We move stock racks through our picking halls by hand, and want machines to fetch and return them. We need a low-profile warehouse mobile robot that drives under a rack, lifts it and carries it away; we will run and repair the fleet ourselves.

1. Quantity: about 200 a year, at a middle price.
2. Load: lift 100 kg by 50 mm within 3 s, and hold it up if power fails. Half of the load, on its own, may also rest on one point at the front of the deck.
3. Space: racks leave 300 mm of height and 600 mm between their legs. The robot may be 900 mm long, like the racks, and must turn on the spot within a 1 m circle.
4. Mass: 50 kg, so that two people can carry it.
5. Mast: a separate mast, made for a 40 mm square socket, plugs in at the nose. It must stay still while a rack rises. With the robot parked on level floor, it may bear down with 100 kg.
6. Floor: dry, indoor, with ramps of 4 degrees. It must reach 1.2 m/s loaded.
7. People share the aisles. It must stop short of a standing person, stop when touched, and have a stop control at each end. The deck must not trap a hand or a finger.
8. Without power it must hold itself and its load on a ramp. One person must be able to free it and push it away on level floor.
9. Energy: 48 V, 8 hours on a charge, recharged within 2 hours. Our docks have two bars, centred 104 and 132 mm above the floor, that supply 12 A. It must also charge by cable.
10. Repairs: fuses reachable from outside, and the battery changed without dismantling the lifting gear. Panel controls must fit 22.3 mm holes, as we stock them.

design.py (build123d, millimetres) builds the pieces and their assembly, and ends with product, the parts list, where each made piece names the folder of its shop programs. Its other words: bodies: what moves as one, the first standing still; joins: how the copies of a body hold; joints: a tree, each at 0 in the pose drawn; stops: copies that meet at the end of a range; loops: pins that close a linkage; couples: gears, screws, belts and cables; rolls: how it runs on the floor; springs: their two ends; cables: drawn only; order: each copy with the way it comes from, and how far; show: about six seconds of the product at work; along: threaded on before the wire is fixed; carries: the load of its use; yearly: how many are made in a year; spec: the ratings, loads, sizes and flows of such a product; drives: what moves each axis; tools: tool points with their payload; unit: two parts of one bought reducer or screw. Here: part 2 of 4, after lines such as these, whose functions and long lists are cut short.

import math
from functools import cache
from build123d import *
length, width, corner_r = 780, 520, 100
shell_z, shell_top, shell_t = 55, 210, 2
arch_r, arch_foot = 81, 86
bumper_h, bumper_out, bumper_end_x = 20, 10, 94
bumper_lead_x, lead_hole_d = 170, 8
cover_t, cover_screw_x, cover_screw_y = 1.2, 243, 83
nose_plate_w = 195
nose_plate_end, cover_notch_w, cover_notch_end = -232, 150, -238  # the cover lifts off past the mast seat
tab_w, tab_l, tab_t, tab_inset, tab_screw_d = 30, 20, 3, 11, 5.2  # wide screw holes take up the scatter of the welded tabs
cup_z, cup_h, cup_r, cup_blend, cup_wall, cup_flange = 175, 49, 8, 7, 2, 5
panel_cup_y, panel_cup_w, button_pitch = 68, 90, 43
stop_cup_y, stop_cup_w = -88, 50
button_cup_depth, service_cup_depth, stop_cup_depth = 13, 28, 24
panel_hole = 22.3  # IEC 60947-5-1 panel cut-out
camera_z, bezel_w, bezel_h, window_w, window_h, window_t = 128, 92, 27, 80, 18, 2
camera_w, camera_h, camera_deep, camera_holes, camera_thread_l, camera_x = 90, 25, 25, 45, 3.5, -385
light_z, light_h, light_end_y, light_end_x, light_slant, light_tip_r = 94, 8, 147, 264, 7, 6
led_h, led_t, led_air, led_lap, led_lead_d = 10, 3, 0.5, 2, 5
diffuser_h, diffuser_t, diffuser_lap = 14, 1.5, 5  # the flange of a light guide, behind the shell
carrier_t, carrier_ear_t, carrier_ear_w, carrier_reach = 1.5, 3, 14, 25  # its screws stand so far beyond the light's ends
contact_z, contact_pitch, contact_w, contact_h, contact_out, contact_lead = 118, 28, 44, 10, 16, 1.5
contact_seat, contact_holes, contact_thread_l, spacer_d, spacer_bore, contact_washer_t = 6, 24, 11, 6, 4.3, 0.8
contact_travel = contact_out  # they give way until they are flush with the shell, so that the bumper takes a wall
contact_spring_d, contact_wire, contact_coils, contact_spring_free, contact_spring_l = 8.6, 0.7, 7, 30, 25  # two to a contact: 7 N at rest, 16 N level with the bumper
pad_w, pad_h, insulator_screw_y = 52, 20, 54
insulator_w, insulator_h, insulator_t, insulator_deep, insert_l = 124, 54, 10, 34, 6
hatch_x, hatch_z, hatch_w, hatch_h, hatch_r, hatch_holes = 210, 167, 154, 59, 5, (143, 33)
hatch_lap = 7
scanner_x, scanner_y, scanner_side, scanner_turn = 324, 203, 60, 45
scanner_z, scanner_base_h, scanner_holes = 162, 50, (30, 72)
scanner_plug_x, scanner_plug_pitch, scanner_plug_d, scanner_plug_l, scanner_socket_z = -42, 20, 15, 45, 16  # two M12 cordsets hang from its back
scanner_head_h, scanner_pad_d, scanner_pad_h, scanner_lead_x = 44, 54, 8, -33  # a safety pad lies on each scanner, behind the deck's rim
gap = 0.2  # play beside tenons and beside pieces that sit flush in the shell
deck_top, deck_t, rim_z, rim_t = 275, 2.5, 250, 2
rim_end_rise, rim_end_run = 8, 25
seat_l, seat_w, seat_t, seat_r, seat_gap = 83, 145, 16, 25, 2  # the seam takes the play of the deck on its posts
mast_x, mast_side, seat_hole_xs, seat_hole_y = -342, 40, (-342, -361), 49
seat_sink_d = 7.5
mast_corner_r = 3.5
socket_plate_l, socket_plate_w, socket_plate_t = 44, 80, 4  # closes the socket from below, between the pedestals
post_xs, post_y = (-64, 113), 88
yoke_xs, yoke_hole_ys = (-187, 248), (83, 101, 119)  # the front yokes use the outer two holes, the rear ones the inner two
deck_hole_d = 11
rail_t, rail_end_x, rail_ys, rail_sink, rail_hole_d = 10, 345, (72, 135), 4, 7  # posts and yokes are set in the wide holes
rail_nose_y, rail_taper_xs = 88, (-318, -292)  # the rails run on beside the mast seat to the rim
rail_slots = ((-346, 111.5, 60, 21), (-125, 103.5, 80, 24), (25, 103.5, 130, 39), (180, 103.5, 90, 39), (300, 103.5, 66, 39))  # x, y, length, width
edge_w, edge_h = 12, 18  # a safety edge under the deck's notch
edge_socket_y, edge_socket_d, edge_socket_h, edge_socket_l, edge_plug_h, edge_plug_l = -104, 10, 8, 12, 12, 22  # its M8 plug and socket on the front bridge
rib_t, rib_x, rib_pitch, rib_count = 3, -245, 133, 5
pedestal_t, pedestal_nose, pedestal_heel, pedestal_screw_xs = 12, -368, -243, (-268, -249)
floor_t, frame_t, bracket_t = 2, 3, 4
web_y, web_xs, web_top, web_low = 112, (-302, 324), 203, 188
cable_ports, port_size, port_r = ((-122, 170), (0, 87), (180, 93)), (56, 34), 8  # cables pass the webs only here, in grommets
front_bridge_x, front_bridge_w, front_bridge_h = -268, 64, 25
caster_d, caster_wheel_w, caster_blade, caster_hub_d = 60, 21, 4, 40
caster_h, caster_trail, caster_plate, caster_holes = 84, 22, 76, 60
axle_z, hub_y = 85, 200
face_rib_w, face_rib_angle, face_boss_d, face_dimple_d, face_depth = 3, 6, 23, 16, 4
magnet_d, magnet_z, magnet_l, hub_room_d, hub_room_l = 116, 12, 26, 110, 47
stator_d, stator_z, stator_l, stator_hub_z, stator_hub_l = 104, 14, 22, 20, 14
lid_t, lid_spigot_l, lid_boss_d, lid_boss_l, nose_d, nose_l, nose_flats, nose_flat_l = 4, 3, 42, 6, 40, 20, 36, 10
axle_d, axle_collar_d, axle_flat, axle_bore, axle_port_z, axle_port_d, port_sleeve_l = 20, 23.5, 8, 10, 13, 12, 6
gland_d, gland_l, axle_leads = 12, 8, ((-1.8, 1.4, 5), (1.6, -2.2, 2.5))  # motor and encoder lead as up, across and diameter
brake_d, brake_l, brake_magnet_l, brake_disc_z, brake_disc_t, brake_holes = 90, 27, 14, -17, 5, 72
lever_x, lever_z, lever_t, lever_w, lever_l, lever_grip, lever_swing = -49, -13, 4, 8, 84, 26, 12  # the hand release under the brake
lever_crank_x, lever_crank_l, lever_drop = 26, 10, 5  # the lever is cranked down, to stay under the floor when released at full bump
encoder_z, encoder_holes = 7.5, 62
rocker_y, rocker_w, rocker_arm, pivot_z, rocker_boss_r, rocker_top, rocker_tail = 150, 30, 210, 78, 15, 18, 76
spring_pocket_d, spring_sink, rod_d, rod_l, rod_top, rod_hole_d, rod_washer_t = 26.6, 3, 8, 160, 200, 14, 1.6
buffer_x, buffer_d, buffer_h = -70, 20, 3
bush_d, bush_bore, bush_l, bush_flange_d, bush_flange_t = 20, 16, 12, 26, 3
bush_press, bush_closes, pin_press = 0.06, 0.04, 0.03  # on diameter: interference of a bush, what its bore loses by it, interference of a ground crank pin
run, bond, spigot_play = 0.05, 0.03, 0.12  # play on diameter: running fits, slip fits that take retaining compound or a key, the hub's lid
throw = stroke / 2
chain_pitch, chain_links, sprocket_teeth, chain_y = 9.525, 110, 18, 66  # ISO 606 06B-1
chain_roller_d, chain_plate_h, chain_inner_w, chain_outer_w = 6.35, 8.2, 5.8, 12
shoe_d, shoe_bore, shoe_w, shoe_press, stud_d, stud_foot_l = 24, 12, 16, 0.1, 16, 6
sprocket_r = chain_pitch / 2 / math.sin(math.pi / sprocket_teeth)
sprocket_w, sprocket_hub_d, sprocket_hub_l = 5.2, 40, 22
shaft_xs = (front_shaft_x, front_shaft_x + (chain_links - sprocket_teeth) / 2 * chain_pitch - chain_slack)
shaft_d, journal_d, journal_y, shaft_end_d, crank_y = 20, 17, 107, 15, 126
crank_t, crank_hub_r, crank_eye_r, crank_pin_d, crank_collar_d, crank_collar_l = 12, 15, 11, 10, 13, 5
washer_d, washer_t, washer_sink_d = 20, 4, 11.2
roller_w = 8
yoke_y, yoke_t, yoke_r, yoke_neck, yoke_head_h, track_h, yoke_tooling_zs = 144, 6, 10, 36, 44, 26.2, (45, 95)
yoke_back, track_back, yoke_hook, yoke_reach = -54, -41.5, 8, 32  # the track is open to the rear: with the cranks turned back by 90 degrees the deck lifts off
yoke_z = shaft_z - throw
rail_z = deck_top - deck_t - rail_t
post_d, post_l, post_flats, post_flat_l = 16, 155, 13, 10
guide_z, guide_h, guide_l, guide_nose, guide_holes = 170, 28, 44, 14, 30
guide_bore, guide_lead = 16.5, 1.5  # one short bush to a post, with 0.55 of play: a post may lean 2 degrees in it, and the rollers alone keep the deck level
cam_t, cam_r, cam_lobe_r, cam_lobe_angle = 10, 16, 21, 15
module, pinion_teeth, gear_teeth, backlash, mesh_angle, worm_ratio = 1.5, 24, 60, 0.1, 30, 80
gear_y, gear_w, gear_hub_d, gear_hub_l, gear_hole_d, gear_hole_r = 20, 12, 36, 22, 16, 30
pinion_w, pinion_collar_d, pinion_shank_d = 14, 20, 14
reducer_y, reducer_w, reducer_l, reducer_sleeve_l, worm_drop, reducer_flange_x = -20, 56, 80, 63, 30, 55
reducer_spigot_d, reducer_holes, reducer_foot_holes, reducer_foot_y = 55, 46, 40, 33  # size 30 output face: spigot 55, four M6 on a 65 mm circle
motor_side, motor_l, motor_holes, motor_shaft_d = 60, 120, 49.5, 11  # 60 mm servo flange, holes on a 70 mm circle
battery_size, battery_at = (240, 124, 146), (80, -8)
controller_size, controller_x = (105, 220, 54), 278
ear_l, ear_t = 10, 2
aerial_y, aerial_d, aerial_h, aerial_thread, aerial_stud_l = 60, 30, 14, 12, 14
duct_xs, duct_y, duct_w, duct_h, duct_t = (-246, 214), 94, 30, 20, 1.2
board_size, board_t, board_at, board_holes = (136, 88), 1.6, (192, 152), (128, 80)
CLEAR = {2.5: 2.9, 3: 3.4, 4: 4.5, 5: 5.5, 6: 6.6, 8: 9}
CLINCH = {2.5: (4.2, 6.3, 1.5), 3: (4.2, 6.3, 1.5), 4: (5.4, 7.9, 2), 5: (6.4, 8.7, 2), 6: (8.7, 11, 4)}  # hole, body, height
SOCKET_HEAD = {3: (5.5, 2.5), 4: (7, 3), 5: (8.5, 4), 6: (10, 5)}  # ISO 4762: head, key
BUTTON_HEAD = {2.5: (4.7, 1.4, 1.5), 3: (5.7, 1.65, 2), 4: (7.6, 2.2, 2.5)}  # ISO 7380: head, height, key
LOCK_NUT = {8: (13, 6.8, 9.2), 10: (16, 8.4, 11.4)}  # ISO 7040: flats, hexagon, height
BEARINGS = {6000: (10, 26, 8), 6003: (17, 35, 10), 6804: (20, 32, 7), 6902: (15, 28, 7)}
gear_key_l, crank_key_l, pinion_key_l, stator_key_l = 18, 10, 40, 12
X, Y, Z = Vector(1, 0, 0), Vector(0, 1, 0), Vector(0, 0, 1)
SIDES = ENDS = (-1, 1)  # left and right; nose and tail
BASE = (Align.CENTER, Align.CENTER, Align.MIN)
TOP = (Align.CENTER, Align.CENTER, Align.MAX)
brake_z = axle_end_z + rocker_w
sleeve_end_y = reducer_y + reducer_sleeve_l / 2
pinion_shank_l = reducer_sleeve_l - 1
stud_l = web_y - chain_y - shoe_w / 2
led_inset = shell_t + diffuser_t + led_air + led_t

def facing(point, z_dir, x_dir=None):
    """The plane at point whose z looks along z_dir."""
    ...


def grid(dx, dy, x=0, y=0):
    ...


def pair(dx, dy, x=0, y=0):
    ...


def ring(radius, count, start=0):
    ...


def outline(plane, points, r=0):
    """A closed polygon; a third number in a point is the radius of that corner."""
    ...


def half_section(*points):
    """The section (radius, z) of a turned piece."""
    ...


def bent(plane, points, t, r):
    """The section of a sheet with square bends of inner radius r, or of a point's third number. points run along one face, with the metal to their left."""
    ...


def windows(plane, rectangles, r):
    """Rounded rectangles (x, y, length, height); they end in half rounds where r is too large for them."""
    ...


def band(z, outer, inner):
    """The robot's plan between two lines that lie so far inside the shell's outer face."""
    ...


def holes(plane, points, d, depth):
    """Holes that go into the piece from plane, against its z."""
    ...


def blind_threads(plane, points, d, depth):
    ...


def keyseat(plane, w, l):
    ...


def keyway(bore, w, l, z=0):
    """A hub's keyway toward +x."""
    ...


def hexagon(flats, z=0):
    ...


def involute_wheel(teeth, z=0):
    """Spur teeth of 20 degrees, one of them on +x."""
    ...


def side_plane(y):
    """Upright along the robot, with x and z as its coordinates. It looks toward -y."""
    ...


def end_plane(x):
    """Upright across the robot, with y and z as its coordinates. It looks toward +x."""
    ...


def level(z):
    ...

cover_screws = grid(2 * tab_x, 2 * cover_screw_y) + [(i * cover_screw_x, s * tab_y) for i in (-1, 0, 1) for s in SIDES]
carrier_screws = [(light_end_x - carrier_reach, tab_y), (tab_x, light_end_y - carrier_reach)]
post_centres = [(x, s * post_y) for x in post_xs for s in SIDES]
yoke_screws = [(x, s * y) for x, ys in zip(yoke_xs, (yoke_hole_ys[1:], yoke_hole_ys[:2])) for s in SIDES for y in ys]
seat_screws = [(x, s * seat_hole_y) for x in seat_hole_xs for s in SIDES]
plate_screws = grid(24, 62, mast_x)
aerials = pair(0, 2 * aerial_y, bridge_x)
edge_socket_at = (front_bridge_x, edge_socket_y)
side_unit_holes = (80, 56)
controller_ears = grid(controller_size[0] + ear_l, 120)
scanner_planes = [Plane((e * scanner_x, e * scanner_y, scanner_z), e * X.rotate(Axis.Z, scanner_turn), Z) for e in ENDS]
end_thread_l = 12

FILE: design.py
def make_crank():
    lean = math.asin((crank_hub_r - crank_eye_r) / throw)
    u, v = -math.sin(lean), math.cos(lean)
    with BuildPart() as crank:
        with BuildSketch():
            with BuildLine():
                hub = ThreePointArc((crank_hub_r * u, -crank_hub_r * v), (crank_hub_r, 0), (crank_hub_r * u, crank_hub_r * v))
                eye = ThreePointArc((crank_eye_r * u - throw, crank_eye_r * v), (-crank_eye_r - throw, 0), (crank_eye_r * u - throw, -crank_eye_r * v))
                Line(hub @ 1, eye @ 0)
                Line(eye @ 1, hub @ 0)
            make_face()
        extrude(amount=crank_t, dir=Z)
        holes(level(crank_t), [(0, 0)], shaft_end_d, crank_t)
        holes(level(crank_t), [(-throw, 0)], crank_pin_d, crank_t)
        keyway(shaft_end_d, 5, crank_t)
    return crank.part


clip_z, clip_groove_d, clip_t = crank_collar_l + roller_w + 0.1, 8, 1  # DIN 6799 size 8
crank_pin_ends = (1 - crank_t, clip_z + 3)


def make_crank_pin():
    r, tight, (z0, z1) = (crank_pin_d - bond) / 2, (crank_pin_d + pin_press) / 2, crank_pin_ends
    with BuildPart() as pin:
        revolve(half_section((0, z0), (tight - 0.5, z0), (tight, z0 + 0.5), (tight, 0), (crank_collar_d / 2, 0), (crank_collar_d / 2, crank_collar_l), (r, crank_collar_l), (r, clip_z),
                             (clip_groove_d / 2, clip_z), (clip_groove_d / 2, clip_z + clip_t + 0.05), (r, clip_z + clip_t + 0.05), (r, z1 - 0.5), (r - 0.5, z1), (0, z1)), Axis.Z)
    return pin.part


def make_end_washer():  # takes an ISO 10642 M5 head
    with BuildPart() as washer:
        Cylinder(washer_d / 2, washer_t, align=BASE)
        with Locations(level(washer_t)):
            CounterSinkHole(CLEAR[5] / 2, washer_sink_d / 2, counter_sink_angle=90)
    return washer.part


def yoke_track(stock=0):
    """The roller's track, which runs out of the yoke toward +x."""
    return windows(side_plane(0), [(track_h / 2, 0, track_h - 2 * (track_back + stock), track_h - 2 * stock)], track_h)


@cache
def make_yoke_right(stock=0):
    h, head, neck = rail_z - yoke_z, yoke_head_h / 2, yoke_neck / 2
    fold, lip = h - yoke_t - yoke_r, track_h / 2 + 2
    edge = [(yoke_back, -head, 14), (yoke_hook, -head, 3), (yoke_hook, -lip), (yoke_hook - lip, 0), (yoke_reach - lip, 0), (yoke_reach, lip), (yoke_reach, head, 3), (neck, head + 6, 8), (neck, fold),
            (-neck, fold), (-neck, head + 6, 8), (yoke_back, head, 14)]
    with BuildPart() as yoke:
        extrude(outline(side_plane(0), edge), yoke_t, dir=Y)
        extrude(bent(Plane.YZ, [(yoke_t, fold - 1), (yoke_t, h), (rail_ys[0] - yoke_y, h)], yoke_t, yoke_r), neck, both=True)
        fillet(yoke.edges().filter_by(Axis.Z).group_by(Axis.Y)[0], 6)
        extrude(yoke_track(stock), -yoke_t, mode=Mode.SUBTRACT)
        holes(level(h), [(0, y - yoke_y) for y in yoke_hole_ys], 6, yoke_t)
        holes(side_plane(0), [(0, z) for z in yoke_tooling_zs], CLEAR[6], yoke_t)  # hold it while the track is milled
    return yoke.part


def make_yoke_left(stock=0):
    with BuildPart() as yoke:
        add(make_yoke_right(stock))
        mirror(about=Plane.XZ, mode=Mode.REPLACE)
    return yoke.part


def make_post():
    r = (post_d - run) / 2
    with BuildPart() as post:
        revolve(half_section((0, 0), (r - 0.5, 0), (r, -0.5), (r, 1 - post_l), (r - 1, -post_l), (0, -post_l)), Axis.Z)
        blind_threads(Plane.XY, [(0, 0)], 6, end_thread_l)
        with Locations(*pair(post_flats + 6, 0)):  # for a spanner
            Box(6, post_d, post_flat_l, align=TOP, mode=Mode.SUBTRACT)
    return post.part


def guide_outline(z):
    l, back = guide_l / 2, web_y - post_y
    return outline(level(z), [(l, back), (-l, back), (-l, 7, 2), (-guide_nose, 3, 9), (-guide_nose, -guide_nose, 11), (guide_nose, -guide_nose, 11), (guide_nose, 3, 9), (l, 7, 2)])


def make_guide_block():
    with BuildPart() as block:
        extrude(guide_outline(0), guide_h / 2, both=True)
        holes(level(guide_h / 2), [(0, 0)], bush_d, guide_h)
        blind_threads(facing((0, web_y - post_y, 0), Y), pair(guide_holes, 0), 5, 10)
    return block.part


def make_guide_bush():
    r, bore = (bush_d + bush_press) / 2, (guide_bore + bush_press) / 2  # acetal gives all of the interference to its bore
    with BuildPart() as bush:
        revolve(half_section((bore + guide_lead, bush_flange_t), (bush_flange_d / 2, bush_flange_t), (bush_flange_d / 2, 0), (r, 0), (r, 0.5 - bush_l), (r - 0.5, -bush_l),
                             (bore + 0.4, -bush_l), (bore, 0.4 - bush_l), (bore, bush_flange_t - guide_lead)), Axis.Z)
    return bush.part


def make_tensioner_stud():  # z = 0 is the web's inner face
    foot, r, seat_r, tip = shoe_d / 2, stud_d / 2, (shoe_bore + shoe_press) / 2, stud_l + shoe_w
    with BuildPart() as stud:
        revolve(half_section((0, 0), (foot, 0), (foot, stud_foot_l), (r, stud_foot_l + foot - r), (r, stud_l), (seat_r, stud_l), (seat_r, tip - 1), (seat_r - 1, tip), (0, tip)), Axis.Z)
        blind_threads(facing((0, 0, 0), -Z), [(0, 0)], 6, end_thread_l)
    return stud.part


def make_chain_shoe():
    with BuildPart() as shoe:
        Cylinder(shoe_d / 2, shoe_w, align=BASE)
        Hole(shoe_bore / 2)
    return shoe.part


def make_limit_cam():  # the lobe points to -x, the set screw to -y
    lobe, foot = [Vector(-r, 0).rotate(Axis.Z, a) for r, a in ((cam_lobe_r, cam_lobe_angle), (cam_r, 2 * cam_lobe_angle))]
    with BuildPart() as cam:
        with BuildSketch():
            with BuildLine():
                crest = ThreePointArc(lobe, (-cam_lobe_r, 0), (lobe.X, -lobe.Y))
                rest = ThreePointArc((foot.X, -foot.Y), (cam_r, 0), foot)
                Line(crest @ 1, rest @ 0)
                Line(rest @ 1, crest @ 0)
            make_face()
        extrude(amount=cam_t / 2, both=True)
        holes(level(cam_t / 2), [(0, 0)], shaft_d, cam_t)
        holes(facing((0, -cam_r, 0), -Y), [(0, 0)], 5, cam_r)
    return cam.part


set_screw_z = (gear_w + gear_hub_l) / 2


def make_gear():
    with BuildPart() as gear:
        extrude(involute_wheel(gear_teeth), gear_w, dir=Z)
        Cylinder(gear_hub_d / 2, gear_hub_l, align=BASE)
        holes(level(gear_hub_l), [(0, 0)], shaft_d, gear_hub_l)
        holes(level(gear_w), ring(gear_hole_r, 6, 30), gear_hole_d, gear_w)
        keyway(shaft_d, 6, gear_hub_l)
        holes(facing((0, gear_hub_d / 2, set_screw_z), Y), [(0, 0)], 5, gear_hub_d / 2)
    return gear.part


pinion_collar_l = gear_y - 1 - sleeve_end_y


def make_pinion():
    r, z0 = (pinion_shank_d - bond) / 2, -pinion_shank_l
    with BuildPart() as pinion:
        revolve(half_section((0, z0), (r - 0.5, z0), (r, z0 + 0.5), (r, 0), (pinion_collar_d / 2, 0), (pinion_collar_d / 2, pinion_collar_l), (0, pinion_collar_l)), Axis.Z)
        extrude(involute_wheel(pinion_teeth, pinion_collar_l), pinion_w, dir=Z)
        keyseat(Plane((pinion_shank_d / 2, 0, -5 - pinion_key_l / 2), Z, X), 5, pinion_key_l)
        blind_threads(facing((0, 0, z0), -Z), [(0, 0)], 5, end_thread_l)
    return pinion.part


# ================================================================ deck
def seat_outline(z, grow=0):
    x0, x1, w = -length / 2 - 5 * grow, -length / 2 + seat_l + grow, seat_w / 2 + grow
    return outline(level(z), [(x0, -w), (x1, -w, seat_r + grow), (x1, w, seat_r + grow), (x0, w)])


def make_deck_plate():
    with BuildPart() as deck:
        extrude(windows(Plane.XY, [(0, 0, length, width)], corner_r), deck_t)
        extrude(seat_outline(0, seat_gap), deck_t, dir=Z, mode=Mode.SUBTRACT)
        holes(level(deck_t), post_centres + yoke_screws, deck_hole_d, deck_t)
    return deck.part


def make_deck_rim():  # one strip, open at the mast seat
    h, y = deck_top - deck_t - rim_z, seat_w / 2 + seat_gap
    with BuildPart() as rim:
        extrude(band(0, 0, rim_t), h)
        notch = [(-y - rim_end_run, 0), (y + rim_end_run, 0), (y, rim_end_rise), (y, h), (-y, h), (-y, rim_end_rise)]
        extrude(outline(end_plane(-length / 2), notch), rim_t, dir=X, mode=Mode.SUBTRACT)
    return rim.part


@cache
def make_deck_rail_right():
    x0, (y0, y1), (narrow_x, wide_x) = rim_t + 0.3 - length / 2, rail_ys, rail_taper_xs
    screws = [p for p in post_centres + yoke_screws if p[1] > 0]
    with BuildPart() as rail:
        extrude(outline(Plane.XY, [(x0, rail_nose_y, 3), (narrow_x, rail_nose_y, 20), (wide_x, y0, 20), (rail_end_x, y0, 10), (rail_end_x, y1, 10), (x0, y1, 3)]), rail_t, dir=Z)
        extrude(windows(Plane.XY, rail_slots, 12), rail_t, mode=Mode.SUBTRACT)
        with Locations(level(rail_t)), Locations(*screws):
            CounterBoreHole(rail_hole_d / 2, deck_hole_d / 2, rail_sink)
    return rail.part


def make_deck_rail_left():
    with BuildPart() as rail:
        add(make_deck_rail_right())
        mirror(about=Plane.XZ, mode=Mode.REPLACE)
    return rail.part


def make_deck_rib():
    l, h, (y0, y1) = width / 2 - rim_t - 0.3, deck_top - deck_t - rim_z, rail_ys
    half = [(y0 - gap, 0), (y0 - gap, -rail_t), (y1 + gap, -rail_t), (y1 + gap, 0), (l, 0), (l, 6 - h), (l - 60, -h)]
    with BuildPart() as rib:
        extrude(outline(Plane.XY, half + [(-u, v) for u, v in half[::-1]]), rib_t, dir=Z)
    return rib.part


def make_mast_seat():
    with BuildPart() as block:
        extrude(seat_outline(0), seat_t, dir=-Z)
        extrude(windows(Plane.XY, [(mast_x, 0, mast_side, mast_side)], mast_corner_r), -seat_t, mode=Mode.SUBTRACT)
        with Locations(*seat_screws):
            CounterBoreHole(CLEAR[4] / 2, seat_sink_d / 2, seat_t / 2)
        blind_threads(facing((0, 0, -seat_t), -Z), plate_screws, 4, 8)
    return block.part


def make_socket_plate():
    """A mast without a collar stands on it."""
    with BuildPart() as plate:
        extrude(windows(Plane.XY, [(mast_x, 0, socket_plate_l, socket_plate_w)], 4), socket_plate_t)
        holes(level(socket_plate_t), plate_screws, CLEAR[4], socket_plate_t)
    return plate.part


# ================================================================ shell and what it carries
def light_shape(grow, h, slant=0, tip_r=0):
    """What a corner light takes out of the wall round the tail's right corner, about its own middle height."""
    y = light_end_y - grow
    with BuildPart() as room:
        extrude(outline(end_plane(light_end_x - grow), [(y, -h / 2), (width, -h / 2), (width, h / 2), (y + slant, h / 2, tip_r)]), length / 2, dir=X)
    return room.part


def make_shell():  # one band; its butt weld over the left arch is ground flush and not drawn
    reach = math.hypot(arch_foot, axle_z - shell_z)
    touch = math.atan2(shell_z - axle_z, arch_foot) + math.acos(arch_r / reach)
    x, z = arch_r * math.cos(touch), axle_z + arch_r * math.sin(touch)
    cups = [(panel_cup_y, cup_z, panel_cup_w, cup_h), (stop_cup_y, cup_z, stop_cup_w, cup_h)]
    nose, tail = end_plane(-length / 2), end_plane(length / 2)
    with BuildPart() as shell:
        extrude(band(shell_z, 0, shell_t), shell_top - shell_z)
        with BuildSketch(Plane.XZ):
            with BuildLine():
                Polyline((-x, z), (-arch_foot, shell_z), (arch_foot, shell_z), (x, z))
                ThreePointArc((x, z), (0, axle_z + arch_r), (-x, z))
            make_face()
        extrude(amount=width, both=True, mode=Mode.SUBTRACT)
        extrude(windows(Plane.YZ, cups, cup_r), length, both=True, mode=Mode.SUBTRACT)
        extrude(windows(nose, [(0, camera_z, bezel_w + 2 * gap, bezel_h + 2 * gap)], bezel_h), shell_t, mode=Mode.SUBTRACT)
        extrude(windows(tail, [(*p, pad_w + 2 * gap, pad_h + 2 * gap) for p in pair(0, contact_pitch, 0, contact_z)], 1 + gap), -shell_t, mode=Mode.SUBTRACT)
        holes(tail, pair(2 * insulator_screw_y, 0, 0, contact_z), CLEAR[3], shell_t)
        extrude(windows(side_plane(width / 2), [(hatch_x, hatch_z, hatch_w + 3 * gap, hatch_h + 3 * gap)], hatch_r), shell_t, mode=Mode.SUBTRACT)
        holes(side_plane(-width / 2), pair(2 * bumper_lead_x, 0, 0, shell_z + bumper_h / 2), lead_hole_d, shell_t)
        slot = light_shape(gap, light_h + 2 * gap, light_slant, light_tip_r)
        with Locations(level(light_z), level(light_z).rotated((0, 0, 180))):
            add([slot, slot.mirror(Plane.XZ)], mode=Mode.SUBTRACT)
    return shell.part


def make_shell_tab():
    x0, w = shell_t - tab_inset, tab_w / 2
    with BuildPart() as tab:
        extrude(outline(Plane.XY, [(x0, -w), (x0 + tab_l, -w + 4, 6), (x0 + tab_l, w - 4, 6), (x0, w)]), tab_t, dir=Z)
        holes(level(tab_t), [(0, 0)], CLINCH[4][0], tab_t)
    return tab.part


def make_cover():
    yoke_slots = [(x + (yoke_back + yoke_reach) / 2, s * (yoke_y + yoke_t / 2), yoke_reach - yoke_back + 5, yoke_t + 5) for x in yoke_xs for s in SIDES]
    notch = (-length / 2, 0, length + 2 * cover_notch_end, cover_notch_w)
    with BuildPart() as cover:
        extrude(windows(Plane.XY, [(0, 0, length, width)], corner_r), cover_t)
        for plane in scanner_planes:
            extrude(windows(plane.offset(-scanner_z), [(0, 0, scanner_side + 4, scanner_side + 4)], 6), cover_t, mode=Mode.SUBTRACT)
            holes(plane.offset(cover_t - scanner_z), [(scanner_lead_x, 0)], lead_hole_d, cover_t)  # for the safety pad's lead
        extrude(windows(Plane.XY, [*yoke_slots, notch], 3), cover_t, mode=Mode.SUBTRACT)
        top = level(cover_t)
        holes(top, cover_screws, tab_screw_d, cover_t)
        holes(top, post_centres, post_d + 6, cover_t)
        holes(top, aerials, aerial_d + 4, cover_t)
        holes(top, [edge_socket_at], edge_socket_d + 4, cover_t)
    return cover.part


def make_nose_plate():
    """Lies on the cover under the mast seat, and slides out forward."""
    x0, slot_x = -length / 2, front_bridge_x - front_bridge_w / 2 - 5
    with BuildPart() as plate:
        extrude(windows(Plane.XY, [((x0 + nose_plate_end) / 2, 0, nose_plate_end - x0, nose_plate_w)], 3), cover_t)
        slots = [(nose_plate_end, s * seat_hole_y, 2 * (nose_plate_end - slot_x), pedestal_t + 2) for s in SIDES]
        extrude(windows(Plane.XY, slots, 1), cover_t, mode=Mode.SUBTRACT)  # for the pedestals
        holes(level(cover_t), cover_screws[:2], tab_screw_d, cover_t)
    return plate.part


def make_hatch():
    with BuildPart() as hatch:
        extrude(windows(Plane.XY, [(0, 0, hatch_w, hatch_h)], hatch_r), shell_t)
        holes(level(shell_t), grid(*hatch_holes), CLEAR[2.5], shell_t)
    return hatch.part


def make_hatch_frame():  # its tail end stops where the corner begins
    x0, x1 = -hatch_w / 2 - hatch_lap, length / 2 - corner_r - hatch_x
    with BuildPart() as frame:
        extrude(windows(Plane.XY, [((x0 + x1) / 2, 0, x1 - x0, hatch_h + 2 * hatch_lap)], 4), shell_t)
        extrude(windows(Plane.XY, [(0, 0, hatch_holes[0] - 14, hatch_h - 8)], 4), shell_t, mode=Mode.SUBTRACT)
        holes(level(shell_t), grid(*hatch_holes), CLINCH[2.5][0], shell_t)
    return frame.part


def cup(w, depth, bores):
    """A recess behind the shell: z = 0 is the shell's inner face, and depth counts from its outer face."""
    floor = shell_t - depth
    with BuildPart() as body:
        extrude(windows(Plane.XY, [(0, 0, w + 2 * cup_wall, cup_h + 2 * cup_wall)], cup_r + cup_wall), floor - 3)
        extrude(windows(Plane.XY, [(0, 0, w + 4 * cup_flange, cup_h + 2 * cup_flange)], cup_r), -cup_wall)
        extrude(windows(Plane.XY, [(0, 0, w, cup_h)], cup_r), floor, mode=Mode.SUBTRACT)
        fillet(body.faces().filter_by_position(Axis.Z, floor, floor).filter_by(Plane.XY).edges(), cup_blend)
        holes(level(floor), bores, panel_hole, 3)
    return body.part


def make_button_cup():
    return cup(panel_cup_w, button_cup_depth, pair(button_pitch, 0))


def make_service_cup():
    return cup(panel_cup_w, service_cup_depth, pair(button_pitch, 0))


def make_stop_cup():
    return cup(stop_cup_w, stop_cup_depth, [(0, 0)])


def make_camera_bezel():
    with BuildPart() as bezel:
        extrude(windows(Plane.XY, [(0, 0, bezel_w + 12, bezel_h + 4)], bezel_h), -cup_wall)
        extrude(windows(Plane.XY, [(0, 0, bezel_w, bezel_h)], bezel_h), shell_t + 1)
        fillet(bezel.edges().group_by(Axis.Z)[-1], 1)
        extrude(windows(level(0), [(0, 0, window_w + 2 * gap, window_h + 2 * gap)], bezel_h), shell_t + 1, mode=Mode.SUBTRACT)
        extrude(windows(level(0), [(0, 0, window_w - 3, window_h - 3)], bezel_h), -cup_wall, mode=Mode.SUBTRACT)
    return bezel.part


def make_camera_window():
    with BuildPart() as window:
        extrude(windows(Plane.XY, [(0, 0, window_w, window_h)], window_h), window_t)
    return window.part


@cache
def make_light_guide_right():
    with BuildPart() as guide:
        extrude(band(0, 0, shell_t), light_h, both=True)
        add(light_shape(0, light_h, light_slant, light_tip_r), mode=Mode.INTERSECT)
    return guide.part


def make_light_guide_left():
    with BuildPart() as guide:
        add(make_light_guide_right())
        mirror(about=Plane.XZ, mode=Mode.REPLACE)
    return guide.part


def make_light_diffuser():
    """Opal strip behind the slot. The light guide is cemented to it, so that the two cannot leave the shell"""
    with BuildPart() as diffuser:
        extrude(band(0, shell_t, shell_t + diffuser_t), diffuser_h, both=True)
        add(light_shape(diffuser_lap, diffuser_h), mode=Mode.INTERSECT)
    return diffuser.part


def make_light_carrier():
    """A channel that holds the LED strip by its back, facing out. Its lips bear on the diffuser, and its ears are screwed to two shell tabs"""
    (side_x, side_y), (end_x, end_y), ear_l = *carrier_screws, carrier_reach - diffuser_lap + carrier_ear_w / 2 + 2
    shift = ear_l / 2 - carrier_ear_w / 2
    with BuildPart() as pocket:
        extrude(band(0, 0, led_inset), led_h, both=True)
        add(light_shape(led_lap + 2 * gap, led_h + 2 * gap), mode=Mode.INTERSECT)
    with BuildPart() as carrier:
        extrude(band(0, shell_t + diffuser_t, led_inset + carrier_t), diffuser_h, both=True)
        add(light_shape(diffuser_lap, diffuser_h), mode=Mode.INTERSECT)
        with BuildSketch():
            with Locations((side_x + shift, side_y)):
                RectangleRounded(ear_l, carrier_ear_w, 2)
            with Locations((end_x, end_y + shift)):
                RectangleRounded(carrier_ear_w, ear_l, 2)
        extrude(amount=carrier_ear_t / 2, both=True)
        add(pocket.part, mode=Mode.SUBTRACT)
        holes(level(carrier_ear_t / 2), carrier_screws, tab_screw_d, carrier_ear_t)
        holes(side_plane(width / 2 - led_inset - carrier_t), [(light_end_x + led_lead_d, 0)], led_lead_d, carrier_t)
    return carrier.part


def make_insulator():
    rows, top = pair(0, contact_pitch), level(shell_t + 0.5)
    with BuildPart() as block:
        extrude(windows(Plane.XY, [(0, 0, insulator_w, insulator_h)], 5), -insulator_t)
        extrude(windows(Plane.XY, [(0, 0, pad_w, contact_pitch + pad_h - 2)], 5), -insulator_deep)
        extrude(windows(Plane.XY, [(*p, pad_w, pad_h) for p in rows], 1), shell_t + 0.5)
        extrude(windows(top, [(*p, contact_w + 2 * gap, contact_h + 2 * gap) for p in rows], 2 + gap), -contact_seat - contact_travel - 0.5, mode=Mode.SUBTRACT)
        holes(level(shell_t - contact_seat), grid(contact_holes, contact_pitch), contact_spring_d + 0.6, contact_spring_l)  # for the springs
        holes(Plane.XY, grid(contact_holes, contact_pitch), spacer_d + 2 * gap, insulator_deep)  # for the spacers
        holes(Plane.XY, pair(2 * insulator_screw_y, 0), 4, insert_l + 1.5)  # for M3 inserts
    return block.part


def make_contact():
    with BuildPart() as contact:
        extrude(windows(Plane.XY, [(0, 0, contact_w, contact_h)], 2), contact_seat + contact_out)
        chamfer(contact.edges().group_by(Axis.Z)[-1], contact_lead)
        blind_threads(facing((0, 0, 0), -Z), pair(contact_holes, 0), 4, contact_thread_l)
    return contact.part


def make_contact_spring():  # the coils are drawn as the tube that they fill
    with BuildPart() as spring:
        Cylinder(contact_spring_d / 2, contact_spring_l, align=BASE)
        Hole(contact_spring_d / 2 - contact_wire)
    return spring.part


# ================================================================ standard parts
@cache
def socket_screw(d, l):
    head, key = SOCKET_HEAD[d]
    with BuildPart() as screw:
        revolve(half_section((0, -l), (0.38 * d, -l), (d / 2, 0.12 * d - l), (d / 2, 0), (head / 2, 0), (head / 2, 0.9 * d), (0.45 * head, d), (0, d)), Axis.Z)
        extrude(hexagon(key, d), -0.55 * d, mode=Mode.SUBTRACT)
    return screw.part


@cache
def button_screw(d, l):
    head, h, key = BUTTON_HEAD[d]
    with BuildPart() as screw:
        with BuildSketch(Plane.XZ):
            with BuildLine():
                Polyline((0.2 * head, h), (0, h), (0, -l), (0.38 * d, -l), (d / 2, 0.12 * d - l), (d / 2, 0), (head / 2, 0), (head / 2, 0.15 * h))
                ThreePointArc((head / 2, 0.15 * h), (0.37 * head, 0.68 * h), (0.2 * head, h))
            make_face()
        revolve(axis=Axis.Z)
        extrude(hexagon(key, h), -0.6 * h, mode=Mode.SUBTRACT)
    return screw.part


def make_end_screw():  # ISO 10642 M5x12
    with BuildPart() as screw:
        revolve(half_section((0, -12), (2, -12), (2.5, -11.5), (2.5, -3.1), (5.6, 0), (0, 0)), Axis.Z)
        extrude(hexagon(3), -2.2, mode=Mode.SUBTRACT)
    return screw.part


def make_set_screw():  # ISO 4026 M5x8
    with BuildPart() as screw:
        revolve(half_section((0, -8), (1.9, -8), (2.5, -7.4), (2.5, 0), (0, 0)), Axis.Z)
        extrude(hexagon(2.5), -2.3, mode=Mode.SUBTRACT)
    return screw.part


@cache
def tube(outer, bore, l, z=0):
    with BuildPart() as part:
        revolve(half_section((bore / 2, z), (outer / 2, z), (outer / 2, z + l), (bore / 2, z + l)), Axis.Z)
    return part.part


@cache
def clinch_nut(d):
    shank, body, h = CLINCH[d]
    with BuildPart() as nut:
        revolve(half_section((d / 2, -0.9), (shank / 2, -0.9), (shank / 2, 0), (body / 2, 0), (body / 2, h), (d / 2, h)), Axis.Z)
    return nut.part


@cache
def plain_nut(d, flats, h):
    with BuildPart() as nut:
        extrude(hexagon(flats), h)
        Hole(d / 2)
    return nut.part


@cache
def lock_nut(d):
    flats, h, top = LOCK_NUT[d]
    with BuildPart() as nut:
        extrude(hexagon(flats), h)
        with Locations(level(h)):
            Cone(0.47 * flats, 0.4 * flats, top - h, align=BASE)
        Hole(d / 2)
    return nut.part


@cache
def bearing_ring(size, outer):
    bore, d, w = BEARINGS[size]
    race = bore + 0.32 * (d - bore)
    return tube(d, race + 0.5, w) if outer else tube(race, bore, w)


@cache
def key(w, l, form="A"):
    """DIN 6885, lying along x on z = 0; form AB, for an open keyseat, is square at its +x end."""
    with BuildPart() as part:
        extrude(windows(Plane.XY, [(0, 0, l, w)], w), w)
        if form == "AB":
            Box(l / 2, w, w, align=(Align.MIN, Align.CENTER, Align.MIN))
    return part.part


def make_clip():  # DIN 6799 size 8
    with BuildPart() as clip:
        Cylinder(8, clip_t, align=BASE)
        Hole(clip_groove_d / 2)
        Box(16, 6.8, 3, align=(Align.MIN, Align.CENTER, Align.CENTER), mode=Mode.SUBTRACT)
    return clip.part


def make_cable_seal():
    with BuildPart() as plug:
        Cylinder((gland_d + 1) / 2, gland_l, align=BASE)
        for u, v, d in axle_leads:
            holes(level(gland_l), [(u, v)], d, gland_l)
    return plug.part


def make_grommet():  # z = 0 is the shell's inner face
    r = lead_hole_d / 2
    with BuildPart() as grommet:
        revolve(half_section((r - 1, -1.5), (r + 1.5, -1.5), (r + 1.5, 0), (r + 0.2, 0), (r + 0.2, shell_t), (r - 1, shell_t)), Axis.Z)
    return grommet.part


def make_port_grommet():  # z = 0 is the web's outer face
    section = lambda z, grow: windows(level(z), [(0, 0, port_size[0] + 2 * grow, port_size[1] + 2 * grow)], port_r + grow)
    with BuildPart() as grommet:
        extrude(section(0, 2), 1.5)
        extrude(section(0, 0.2), -frame_t - 1)
        extrude(section(1.5, -1.5), -frame_t - 2.5, mode=Mode.SUBTRACT)
    return grommet.part


def make_cable_duct():  # the slots in its walls and the ties across it are not drawn
    w = duct_w / 2
    with BuildPart() as duct:
        extrude(bent(end_plane(duct_xs[0]), [(-w, duct_h), (-w, 0), (w, 0), (w, duct_h)], duct_t, 0.5), duct_xs[1] - duct_xs[0], dir=X)
    return duct.part


def make_cable_clip():  # the cable runs along x
    with BuildPart() as clip:
        half = [(3.5, 0), (9, 0), (9, 1.2), (4.7, 1.2), (4.7, 9.2, 3)]
        extrude(outline(Plane.YZ, half + [(-p[0], *p[1:]) for p in half[::-1]] + [(-3.5, 8, 1.8), (3.5, 8, 1.8)]), 5, both=True)
    return clip.part


def make_spring_rod():  # threaded all along
    r = rod_d / 2
    with BuildPart() as rod:
        revolve(half_section((0, -rod_l), (r - 0.6, -rod_l), (r, 0.6 - rod_l), (r, 0), (0, 0)), Axis.Z)
    return rod.part


def make_buffer():
    with BuildPart() as foot:
        Cone(0.42 * buffer_d, buffer_d / 2, buffer_h, align=TOP)
    return foot.part


# ================================================================ bought units of the drives
stator_web = (stator_hub_z, stator_hub_z + 8)


def make_stator():
    r, (w0, w1), z1 = stator_d / 2, stator_web, stator_z + stator_l
    with BuildPart() as stator:
        revolve(half_section((axle_d / 2, w0), (35, w0), (35, stator_z), (r, stator_z), (r, z1), (35, z1), (35, w1), (16, w1), (16, w0 + stator_hub_l), (axle_d / 2, w0 + stator_hub_l)), Axis.Z)
        with Locations(level(stator_z)), PolarLocations(r, 27):
            Box(4, 2, stator_l, align=BASE, mode=Mode.SUBTRACT)
        with Locations(level(stator_z - 5)), PolarLocations(43, 27, 180 / 27):  # coils
            Box(12, 8, stator_l + 10, align=BASE)
        keyway(axle_d, 6, stator_hub_l, w0)
        holes(level(w1), pair(0, encoder_holes), 3, w1 - w0)
    return stator.part


def make_magnet_ring():
    with BuildPart() as rotor:
        add(tube(magnet_d - run, magnet_d - 6, magnet_l))
        with PolarLocations(stator_d / 2 + 2, 30):
            Box(3, 9, magnet_l, align=BASE)
    return rotor.part

def make_encoder_head():
    with BuildPart() as head:
        add(tube(encoder_holes + 7, 38, board_t))
        with Locations(*pair(0, encoder_holes)):
            Cylinder(3, stator_hub_z - encoder_z, align=BASE)
        with Locations((-24, 0, 0)):
            Box(5, 6, 1, align=TOP)
        holes(level(stator_hub_z - encoder_z), pair(0, encoder_holes), CLEAR[3], stator_hub_z - encoder_z)
    return head.part


lever_plane = Plane((lever_x, 0, lever_z), -Y, X)  # its x runs along the lever, its y toward the robot's middle


def make_brake_body():  # z as in the hub; +x is up
    r, top = brake_d / 2, brake_z + brake_l
    with BuildPart() as brake:
        add(tube(brake_d, axle_d + 4, brake_magnet_l, brake_z))
        add(tube(brake_d, nose_d + 4, brake_disc_z - gap - brake_z - brake_magnet_l, brake_z + brake_magnet_l))
        plate_z = brake_disc_z + brake_disc_t + gap
        add(tube(brake_d, nose_d + 4, top - plate_z, plate_z))
        with Locations(level(brake_z)), PolarLocations(r - 4, 3):
            Cylinder(3, brake_l, align=BASE)
        holes(facing((0, 0, brake_z), -Z, X), pair(0, brake_holes), 5, brake_magnet_l - 2)
        pad, peg = lever_plane.offset(lever_t / 2 + gap), lever_w / 2 + 1.5
        extrude(windows(pad, [(8, 2.5, 32, 19)], 2), 6)  # holds the release cam, its detent and its switch
        with Locations(pad), Locations((20, -peg), Vector(20, peg).rotate(Axis.Z, lever_swing)):  # the lever's stops
            Cylinder(1.5, lever_t + gap, align=TOP)
        with Locations(pad):
            Cylinder(2, lever_t + 2 * gap, align=TOP)
        with Locations(lever_plane.offset(-lever_t / 2 - gap)):
            Cylinder(4, 1.5, align=TOP)
    return brake.part


def make_brake_lever():
    w, l = lever_w / 2, lever_l
    middle = [(-l, 0, 0), (lever_crank_x, 0, 6), (lever_crank_x + lever_crank_l, -lever_drop, 6), (2 * l, -lever_drop, 0)]
    side = [(x, z + lever_t / 2, r) for x, z, r in middle] + [(x, z - lever_t / 2, r) for x, z, r in middle[::-1]]
    with BuildPart() as lever:
        extrude(outline(lever_plane, [(-6, -w, 3), (l - w, -w, 3), (l - w, -lever_grip, 3), (l + w, -lever_grip, 3), (l + w, w, 10), (-6, w, 3)]), lever_t + lever_drop, both=True)
        extrude(outline(Plane(lever_plane.origin, -Y, Z), side), l, both=True, mode=Mode.INTERSECT)
        holes(lever_plane.offset(lever_t / 2), [(0, 0)], 4.1, lever_t)
    return lever.part


def make_brake_disc():
    with BuildPart() as disc:
        with BuildSketch():
            Circle(nose_d / 2 + 0.1)
            Rectangle(2 * nose_d, nose_flats + 0.1, mode=Mode.INTERSECT)
        bore = extrude(amount=brake_disc_t, mode=Mode.PRIVATE)
        Cylinder(brake_d / 2 - 8, brake_disc_t, align=BASE)
        add(bore, mode=Mode.SUBTRACT)
    return disc.part


def worm_axis(x):
    return facing((x, 0, -worm_drop), X)


def make_reducer_case():
    half = reducer_l / 2
    with BuildPart() as case:
        extrude(windows(Plane.XZ, [(0, -8.5, reducer_l, reducer_l + 17)], 10), reducer_w / 2, both=True)
        with Locations(side_plane(0)):
            Cylinder(reducer_spigot_d / 2, reducer_w + 5)
        with Locations(worm_axis(half)):
            Cylinder(22, reducer_flange_x - half, align=BASE)
        extrude(windows(worm_axis(reducer_flange_x), [(0, 0, motor_side, motor_side)], 4), -10)
        with Locations(side_plane(0)):
            Cylinder(23, 18, mode=Mode.SUBTRACT)
            Cylinder(12.6, reducer_sleeve_l, mode=Mode.SUBTRACT)
        holes(worm_axis(reducer_flange_x), [(0, 0)], 16.4, reducer_flange_x + 31)
        holes(worm_axis(reducer_flange_x), [(0, 0)], 50.1, 3.5)
        holes(worm_axis(reducer_flange_x), grid(motor_holes, motor_holes), 5, 10)
        holes(facing((0, reducer_w / 2, 0), Y), grid(reducer_holes, reducer_holes), 6, 11)
    return case.part


def make_worm_wheel():
    with BuildPart() as wheel:
        Cylinder(worm_drop - 8.4, 16)
        Cylinder(12.5, reducer_sleeve_l)
        Hole(pinion_shank_d / 2)
        keyway(pinion_shank_d, 5, reducer_sleeve_l, -reducer_sleeve_l / 2)
    return wheel.part


def motor_shaft_section(z):
    with BuildSketch(level(z)) as sketch:
        Circle(motor_shaft_d / 2)
        with Locations((motor_shaft_d / 2, 0)):
            Rectangle(2, motor_shaft_d, mode=Mode.SUBTRACT)
    return sketch.sketch


def make_worm():  # z = 0 is the motor's flange
    with BuildPart() as worm:
        with Locations(level(-3.1)):
            Cylinder(8, reducer_flange_x + 27.8, align=TOP)
        extrude(motor_shaft_section(0), -27, mode=Mode.SUBTRACT)
    return worm.part


motor_plug_zs = (70, 105)


def make_lift_motor():
    with BuildPart() as motor:
        extrude(windows(Plane.XY, [(0, 0, motor_side, motor_side)], 4), motor_l)
        with Locations(level(7)), GridLocations(motor_side - 8, motor_side - 8, 2, 2):
            Cylinder(8, motor_l, align=BASE, mode=Mode.SUBTRACT)
            Box(8, 8, motor_l, align=BASE, mode=Mode.SUBTRACT)
        Cylinder(25, 3, align=TOP)
        with Locations(*[(0, motor_side / 2 + 4, z) for z in motor_plug_zs]):  # plugs: power with brake, and encoder
            Box(16, 8, 18)
        holes(level(7), grid(motor_holes, motor_holes), CLEAR[5], 7)
        holes(level(75), [(0, 0)], 31, 62)
        holes(level(110), [(0, 0)], motor_shaft_d + 0.2, 113)
    return motor.part


def make_lift_rotor():
    with BuildPart() as rotor:
        extrude(motor_shaft_section(-3), -22)
        revolve(half_section((0, -3), (motor_shaft_d / 2, -3), (motor_shaft_d / 2, 13.2), (15, 13.2), (15, 74.8), (motor_shaft_d / 2, 74.8), (motor_shaft_d / 2, 109), (0, 109)), Axis.Z)
    return rotor.part


sprocket_set_z = sprocket_w / 2 - sprocket_hub_l + 7


def make_sprocket():
    with BuildPart() as sprocket:
        with BuildSketch():
            Circle(sprocket_r + 1.6)
            with PolarLocations(sprocket_r, sprocket_teeth):
                Circle(chain_roller_d / 2 + 0.05, mode=Mode.SUBTRACT)
            with PolarLocations(sprocket_r + 2, sprocket_teeth):
                Circle(chain_roller_d / 2 + 0.7, mode=Mode.SUBTRACT)
        extrude(amount=sprocket_w / 2, both=True)
        with Locations(level(sprocket_w / 2)):
            Cylinder(sprocket_hub_d / 2, sprocket_hub_l, align=TOP)
        holes(level(sprocket_w / 2), [(0, 0)], shaft_d, sprocket_hub_l)
        keyway(shaft_d, 6, sprocket_hub_l, sprocket_w / 2 - sprocket_hub_l)
        holes(facing((0, sprocket_hub_d / 2, sprocket_set_z), Y), [(0, 0)], 5, sprocket_hub_d / 2)
    return sprocket.part


def make_chain():  # +x is up, and the runs lie along y; the side plates are drawn as bands, and the runs without their sag
    span, step = shaft_xs[1] - shaft_xs[0], 360 / sprocket_teeth
    wrap = [step * i for i in range(sprocket_teeth // 2 + 1)]
    rollers = [tuple(Vector(sprocket_r, 0).rotate(Axis.Z, -a))[:2] for a in wrap] + [tuple(Vector(sprocket_r, 0).rotate(Axis.Z, a) + Y * span)[:2] for a in wrap]
    count = round(span / chain_pitch)
    rollers += [(s * sprocket_r, span * i / count) for s in SIDES for i in range(1, count)]
    with BuildPart() as chain:
        with BuildSketch(level(chain_inner_w / 2), level(-chain_outer_w / 2)):
            with Locations((0, span / 2)):
                SlotCenterToCenter(span, 2 * sprocket_r + chain_plate_h, rotation=90)
                SlotCenterToCenter(span, 2 * sprocket_r - chain_plate_h, rotation=90, mode=Mode.SUBTRACT)
        extrude(amount=(chain_outer_w - chain_inner_w) / 2)
        with Locations(*rollers):
            Cylinder(chain_roller_d / 2, chain_inner_w)
    return chain.part


def make_limit_switch():  # M8 barrel, its face at z = 0
    with BuildPart() as switch:
        revolve(half_section((0, 0), (4, 0), (4, 34), (2.5, 34), (2.5, 38), (0, 38)), Axis.Z)
    return switch.part


# ================================================================ casters
def make_caster_plate():  # z = 0 is the floor
    with BuildPart() as plate:
        extrude(windows(level(caster_h), [(0, 0, caster_plate, caster_plate)], 8), -frame_t)
        revolve(half_section((0, caster_h - frame_t), (24, caster_h - frame_t), (24, caster_h - 9), (6, caster_h - 9), (6, caster_h - 13), (10, caster_h - 13), (10, caster_h - 16), (0, caster_h - 16)), Axis.Z)
        holes(level(caster_h), grid(caster_holes, caster_holes), CLEAR[6], frame_t)
    return plate.part


def make_caster_fork():
    r, top, under, w = caster_d / 2, caster_h - 9.05, caster_h - 20, caster_blade / 2 + caster_wheel_w
    with BuildPart() as fork:
        revolve(half_section((0, under), (22, under), (25, under + 4), (25, top), (6.05, top), (6.05, caster_h - 12.95), (10.2, caster_h - 12.95), (10.2, caster_h - 16.2), (0, caster_h - 16.2)), Axis.Z)
        extrude(outline(Plane.XZ, [(-20, under), (caster_trail - 6, r - 10, 8), (caster_trail + 12, r - 10, 8), (caster_trail + 8, r + 16, 20), (20, under)]), caster_blade / 2 - 0.1, both=True)
        with Locations(Plane((caster_trail, 0, r), X, Y)):
            Cylinder(4, 2 * w - 2)
            with Locations((0, 0, w - 1.4), (0, 0, 1.4 - w)):
                Cylinder(6, 2.6)
    return fork.part


def make_caster_hub():
    r = caster_hub_d / 2
    with BuildPart() as hub:
        revolve(half_section((4.03, 0), (r, 0), (r, caster_wheel_w), (7, caster_wheel_w), (7, caster_wheel_w - 2.8), (4.03, caster_wheel_w - 2.8)), Axis.Z)
    return hub.part


def make_caster_tread():
    with BuildPart() as tread:
        revolve(half_section((caster_hub_d / 2, 0), (caster_d / 2, 0, 4), (caster_d / 2, caster_wheel_w, 4), (caster_hub_d / 2, caster_wheel_w)), Axis.Z)
    return tread.part


# ================================================================ sensors and controls
def make_bumper():  # round the tail
    x, y = length / 2, width / 2
    with BuildPart() as bumper:
        with BuildLine() as path:
            FilletPolyline((bumper_end_x, y), (x, y), (x, -y), (bumper_end_x, -y), radius=corner_r)
        with BuildSketch(end_plane(bumper_end_x)):
            with Locations((y, 0)):
                Circle(bumper_out)
                Rectangle(bumper_h, bumper_h, align=(Align.MIN, Align.CENTER), mode=Mode.INTERSECT)
        sweep(path=path.wire())
    return bumper.part


def make_notch_edge():
    """Hangs under the deck all round the mast seat, so that a finger meets it before the plate's edge"""
    x0, x1, y = rim_t + 0.3 - length / 2, seat_l + seat_gap + edge_w / 2 - length / 2, seat_w / 2 + seat_gap + edge_w / 2
    with BuildPart() as edge:
        with BuildLine() as path:
            FilletPolyline((x0, y), (x1, y), (x1, -y), (x0, -y), radius=seat_r + seat_gap + edge_w / 2)
        w = edge_w / 2
        sweep(outline(end_plane(x0), [(y - w, 0), (y - w, -edge_h, w - 1), (y + w, -edge_h, w - 1), (y + w, 0)]), path.wire())
    return edge.part


def make_scanner_pad():
    """Plate or rim of the sinking deck presses a hand on the scanner into this pad, which stops the lift. It gives 5 mm, and the deck runs on by 3"""
    with BuildPart() as pad:
        revolve(half_section((0, 0), (scanner_pad_d / 2, 0), (scanner_pad_d / 2, scanner_pad_h, 3), (0, scanner_pad_h)), Axis.Z)
    return pad.part


def make_edge_socket():  # IEC 61076-2-104 M8, keyed; z = 0 is the panel's face
    r = edge_socket_d / 2
    with BuildPart() as socket:
        revolve(half_section((0, -edge_socket_l), (3.4, -edge_socket_l), (4, 0.6 - edge_socket_l), (4, 0), (r, 0), (r, edge_socket_h), (4, edge_socket_h), (4, 1), (0, 1)), Axis.Z)
    return socket.part


def make_edge_plug():  # z = 0 is the socket's mouth, and the lead leaves along +x
    r = edge_socket_d / 2
    with BuildPart() as plug:
        revolve(half_section((0, -5), (3.5, -5), (4, -4.5), (4, 0), (r, 0), (r, edge_plug_h, 2), (0, edge_plug_h)), Axis.Z)
        with Locations(facing((0, 0, edge_plug_h / 2), X)):
            Cone(r - 1, r - 2, edge_plug_l, align=BASE)
    return plug.part


def make_aerial():
    r, stud = aerial_d / 2, aerial_thread / 2
    with BuildPart() as aerial:
        revolve(half_section((0, -aerial_stud_l), (stud - 0.6, -aerial_stud_l), (stud, 0.6 - aerial_stud_l), (stud, 0), (r, 0), (r - 1, aerial_h, 5), (0, aerial_h)), Axis.Z)
    return aerial.part


def make_led_strip():
    with BuildPart() as strip:
        extrude(band(0, led_inset - led_t, led_inset), led_h, both=True)
        add(light_shape(led_lap, led_h), mode=Mode.INTERSECT)
    return strip.part


def make_scanner():  # it looks along +x
    h, top = scanner_base_h, scanner_base_h + scanner_head_h
    with BuildPart() as scanner:
        extrude(windows(Plane.XY, [(0, 0, scanner_side, scanner_side)], 6), h)
        extrude(windows(Plane.XY, [(0, 0, scanner_holes[0] + 12, scanner_holes[1] + 12)], 5), frame_t)
        revolve(half_section((0, h), (28, h), (28, h + 3), (24, h + 5), (24, h + 17), (22.5, h + 17), (22.5, h + 18), (24, h + 18), (26, top - 4), (26, top, 3), (0, top)), Axis.Z)
        extrude(windows(level(scanner_socket_z), [(scanner_plug_x + 4, 0, 28, 2 * scanner_plug_pitch)], 3), 22)
        with Locations(level(scanner_socket_z)), Locations(*pair(0, scanner_plug_pitch, scanner_plug_x)):  # the plugs of its two cordsets
            Cylinder(scanner_plug_d / 2, scanner_plug_l, align=TOP)
        holes(level(frame_t), grid(*scanner_holes), CLEAR[3], frame_t)
    return scanner.part


def make_camera():  # z = 0 is its back
    with BuildPart() as camera:
        extrude(windows(Plane.XY, [(0, 0, camera_w, camera_h)], camera_h), camera_deep)
        holes(level(camera_deep), [(x, 0) for x in (-29, -10, 21, 32)], 8, 1)
        holes(facing((0, 0, 0), -Z), pair(camera_holes, 0), 3, camera_thread_l)
    return camera.part


def barrel(head, l):
    """A 22 mm panel device: z = 0 is the panel's face, head its section in front."""
    return half_section((0, -l), (9, -l), (9, 6 - l), (11, 6 - l), (11, 0), *head)


stop_l_behind, button_l_behind = 42, 32


def make_stop_body():
    with BuildPart() as body:
        revolve(barrel([(14, 0), (14, 5), (11, 7), (6, 7), (6, 0), (0, 0)], stop_l_behind), Axis.Z)
    return body.part


def make_stop_head():
    with BuildPart() as head:
        with BuildSketch(Plane.XZ):
            with BuildLine():
                Polyline((0, 21), (0, 3), (6, 3), (6, 10), (15.5, 10), (15.5, 16))
                ThreePointArc((15.5, 16), (8.2, 19.7), (0, 21))
            make_face()
        revolve(axis=Axis.Z)
    return head.part


def make_button_body():
    with BuildPart() as body:
        revolve(barrel([(12.5, 0), (12.5, 1), (11, 2), (9, 2), (9, -2), (7, -2), (7, 2), (0, 2)], button_l_behind), Axis.Z)
    return body.part


def make_main_switch():
    with BuildPart() as switch:
        revolve(barrel([(14, 0), (14, 4), (12, 6), (12, 13), (0, 13)], button_l_behind), Axis.Z)
        extrude(windows(level(13), [(0, 0, 22, 7)], 4), 7)
    return switch.part


def make_charge_socket():  # with its dust cap on
    with BuildPart() as socket:
        revolve(barrel([(13, 0), (13, 3), (10, 3), (10, 11), (13.5, 11), (13.5, 20, 2), (0, 20)], button_l_behind), Axis.Z)
        with Locations(level(11)), PolarLocations(14, 12):
            Cylinder(1.2, 9, align=BASE, mode=Mode.SUBTRACT)
    return socket.part


# ================================================================ electronics
plug_size = (12, 12, 8)


def case(size, plugs, ears=(), fins=0):
    """A cased unit that stands on z = 0, with keyed plugs (x, y) on its top and screw holes in ears."""
    with BuildPart() as unit:
        extrude(windows(level(0), [(0, 0, *size[:2])], 3), size[2])
        if fins:
            with Locations(level(size[2])), Locations((-size[0] / 4, 0)), GridLocations(1, size[1] / (fins + 1), 1, fins):
                Box(size[0] / 2 - 8, 4, 4, align=TOP, mode=Mode.SUBTRACT)
        with Locations(level(size[2])), Locations(*plugs.values()):
            Box(*plug_size, align=BASE)
        if ears:
            extrude(windows(level(0), [(*p, ear_l + 2, ear_l + 2) for p in ears], 2), ear_t)
            holes(level(ear_t), ears, CLEAR[3], ear_t)
    return unit.part


def plug_rows(dx, dy, x, *rows):
    """Named plugs in rows that run along y, about (x, 0)."""
    return {name: (x + dx * (i - (len(rows) - 1) / 2), dy * (k - (len(row) - 1) / 2)) for i, row in enumerate(rows) for k, name in enumerate(row)}


battery_plugs = {"power": (-42, 114), "data": (-42, 88), "charge": (38, 114)}
controller_plugs = plug_rows(0, 22, 28, ("router", "24 V", "relay", "battery", "wheels", "camera", "button", "lift", "board"))
wheel_driver_plugs = plug_rows(24, 22, 22, ("left brake", "brake supply", "speed", "CAN", "48 V", "right brake"), ("left motor", "24 V", "resistor", "lift", "service", "right motor"))
contactor_plugs = {"link": (-9, 14), "line": (9, 14), "coil": (0, -14)}
precharge_plugs, resistor_plugs = plug_rows(0, 14, 0, ("coil", "out", "in")), {"lead": (0, 0)}
relay_plugs = plug_rows(14, 14, 0, ("rear pad", "front pad"), ("front bumper", "front scanner", "front stop"), ("rear bumper", "reset", "brakes"), ("rear stop", "notch", "speed"),
                        ("pilot", "precharge", "coil 1"), ("rear scanner", "controller", "coil 2"), ("24 V",), ("left encoder", "right encoder"))
router_plugs = plug_rows(22, 30, 0, ("24 V", "front scanner"), ("left aerial", "controller"), ("right aerial", "rear scanner"))
converter_plugs = dict(zip(("controller", "router", "48 V", "lift", "wheels", "relay"), range(-42, 43, 14)))
lift_driver_plugs = dict(zip(("motor", "encoder", "48 V", "24 V", "CAN", "down", "up"), range(-42, 43, 14)))


def make_battery():
    with BuildPart() as battery:
        extrude(windows(level(0), [(0, 0, *battery_size[:2])], 4), battery_size[2])
        with Locations(*[facing((battery_size[0] / 2, *p), X) for p in battery_plugs.values()]):
            Box(20, 14, 6, align=BASE)
    return battery.part


def make_controller():
    with BuildPart() as controller:
        add(case(controller_size, controller_plugs, controller_ears, 17))
        with Locations(*pair(0, controller_size[1])):  # its feet leave room for the webs' welds
            Box(controller_size[0], 12, 4, align=BASE, mode=Mode.SUBTRACT)
    return controller.part


def side_unit(size, plugs):
    """A unit that hangs on a web by tapped holes in its back, with its plugs toward -y."""
    with BuildPart() as unit:
        extrude(windows(level(0), [(0, 0, *size[:2])], 3), size[2])
        with Locations(*[facing((x, -size[1] / 2, size[2] / 2), -Y) for x in plugs.values()]):
            Box(*plug_size, align=BASE)
        with Locations(level(size[2])), GridLocations(8, 1, 11, 1):
            Box(4, size[1] - 12, 4, align=TOP, mode=Mode.SUBTRACT)
        holes(facing((0, 0, 0), -Z), grid(*side_unit_holes), 4, 8)
    return unit.part


# ================================================================ where the copies stand; left before right, nose before tail
def on(plane, points=((0, 0),)):
    return [plane.location * Pos(*p) for p in points]


def outward(x, y, z, side, x_dir=X):
    """A place whose z looks out of that side of the robot."""
    return Plane((x, side * y, z), x_dir, side * Y).location


def each(places, *moves):
    return [place * move for place in places for move in moves]


def under(z):
    """A level plane that looks down, and keeps x and y."""
    return lambda points: [Pos(*p, z) * Rot(180, 0, 0) for p in points]


def up(z):
    return Pos(0, 0, z)


FLIP = Rot(180, 0, 0)
HALF_TURN = {-1: Rot(0, 0, 180), 1: Rot(0, 0, 0)}
KEY = Plane((0, 0, 0), Z, X).location  # turns a key into a seat on the +x side of a shaft
axles = [outward(0, hub_y, axle_z, s, Z) for s in SIDES]
wheels = [outward(0, hub_y, axle_z, s, X.rotate(Axis.Y, -face_rib_angle)) for s in SIDES]
rockers = [Pos(0, s * rocker_y, axle_z) for s in SIDES]
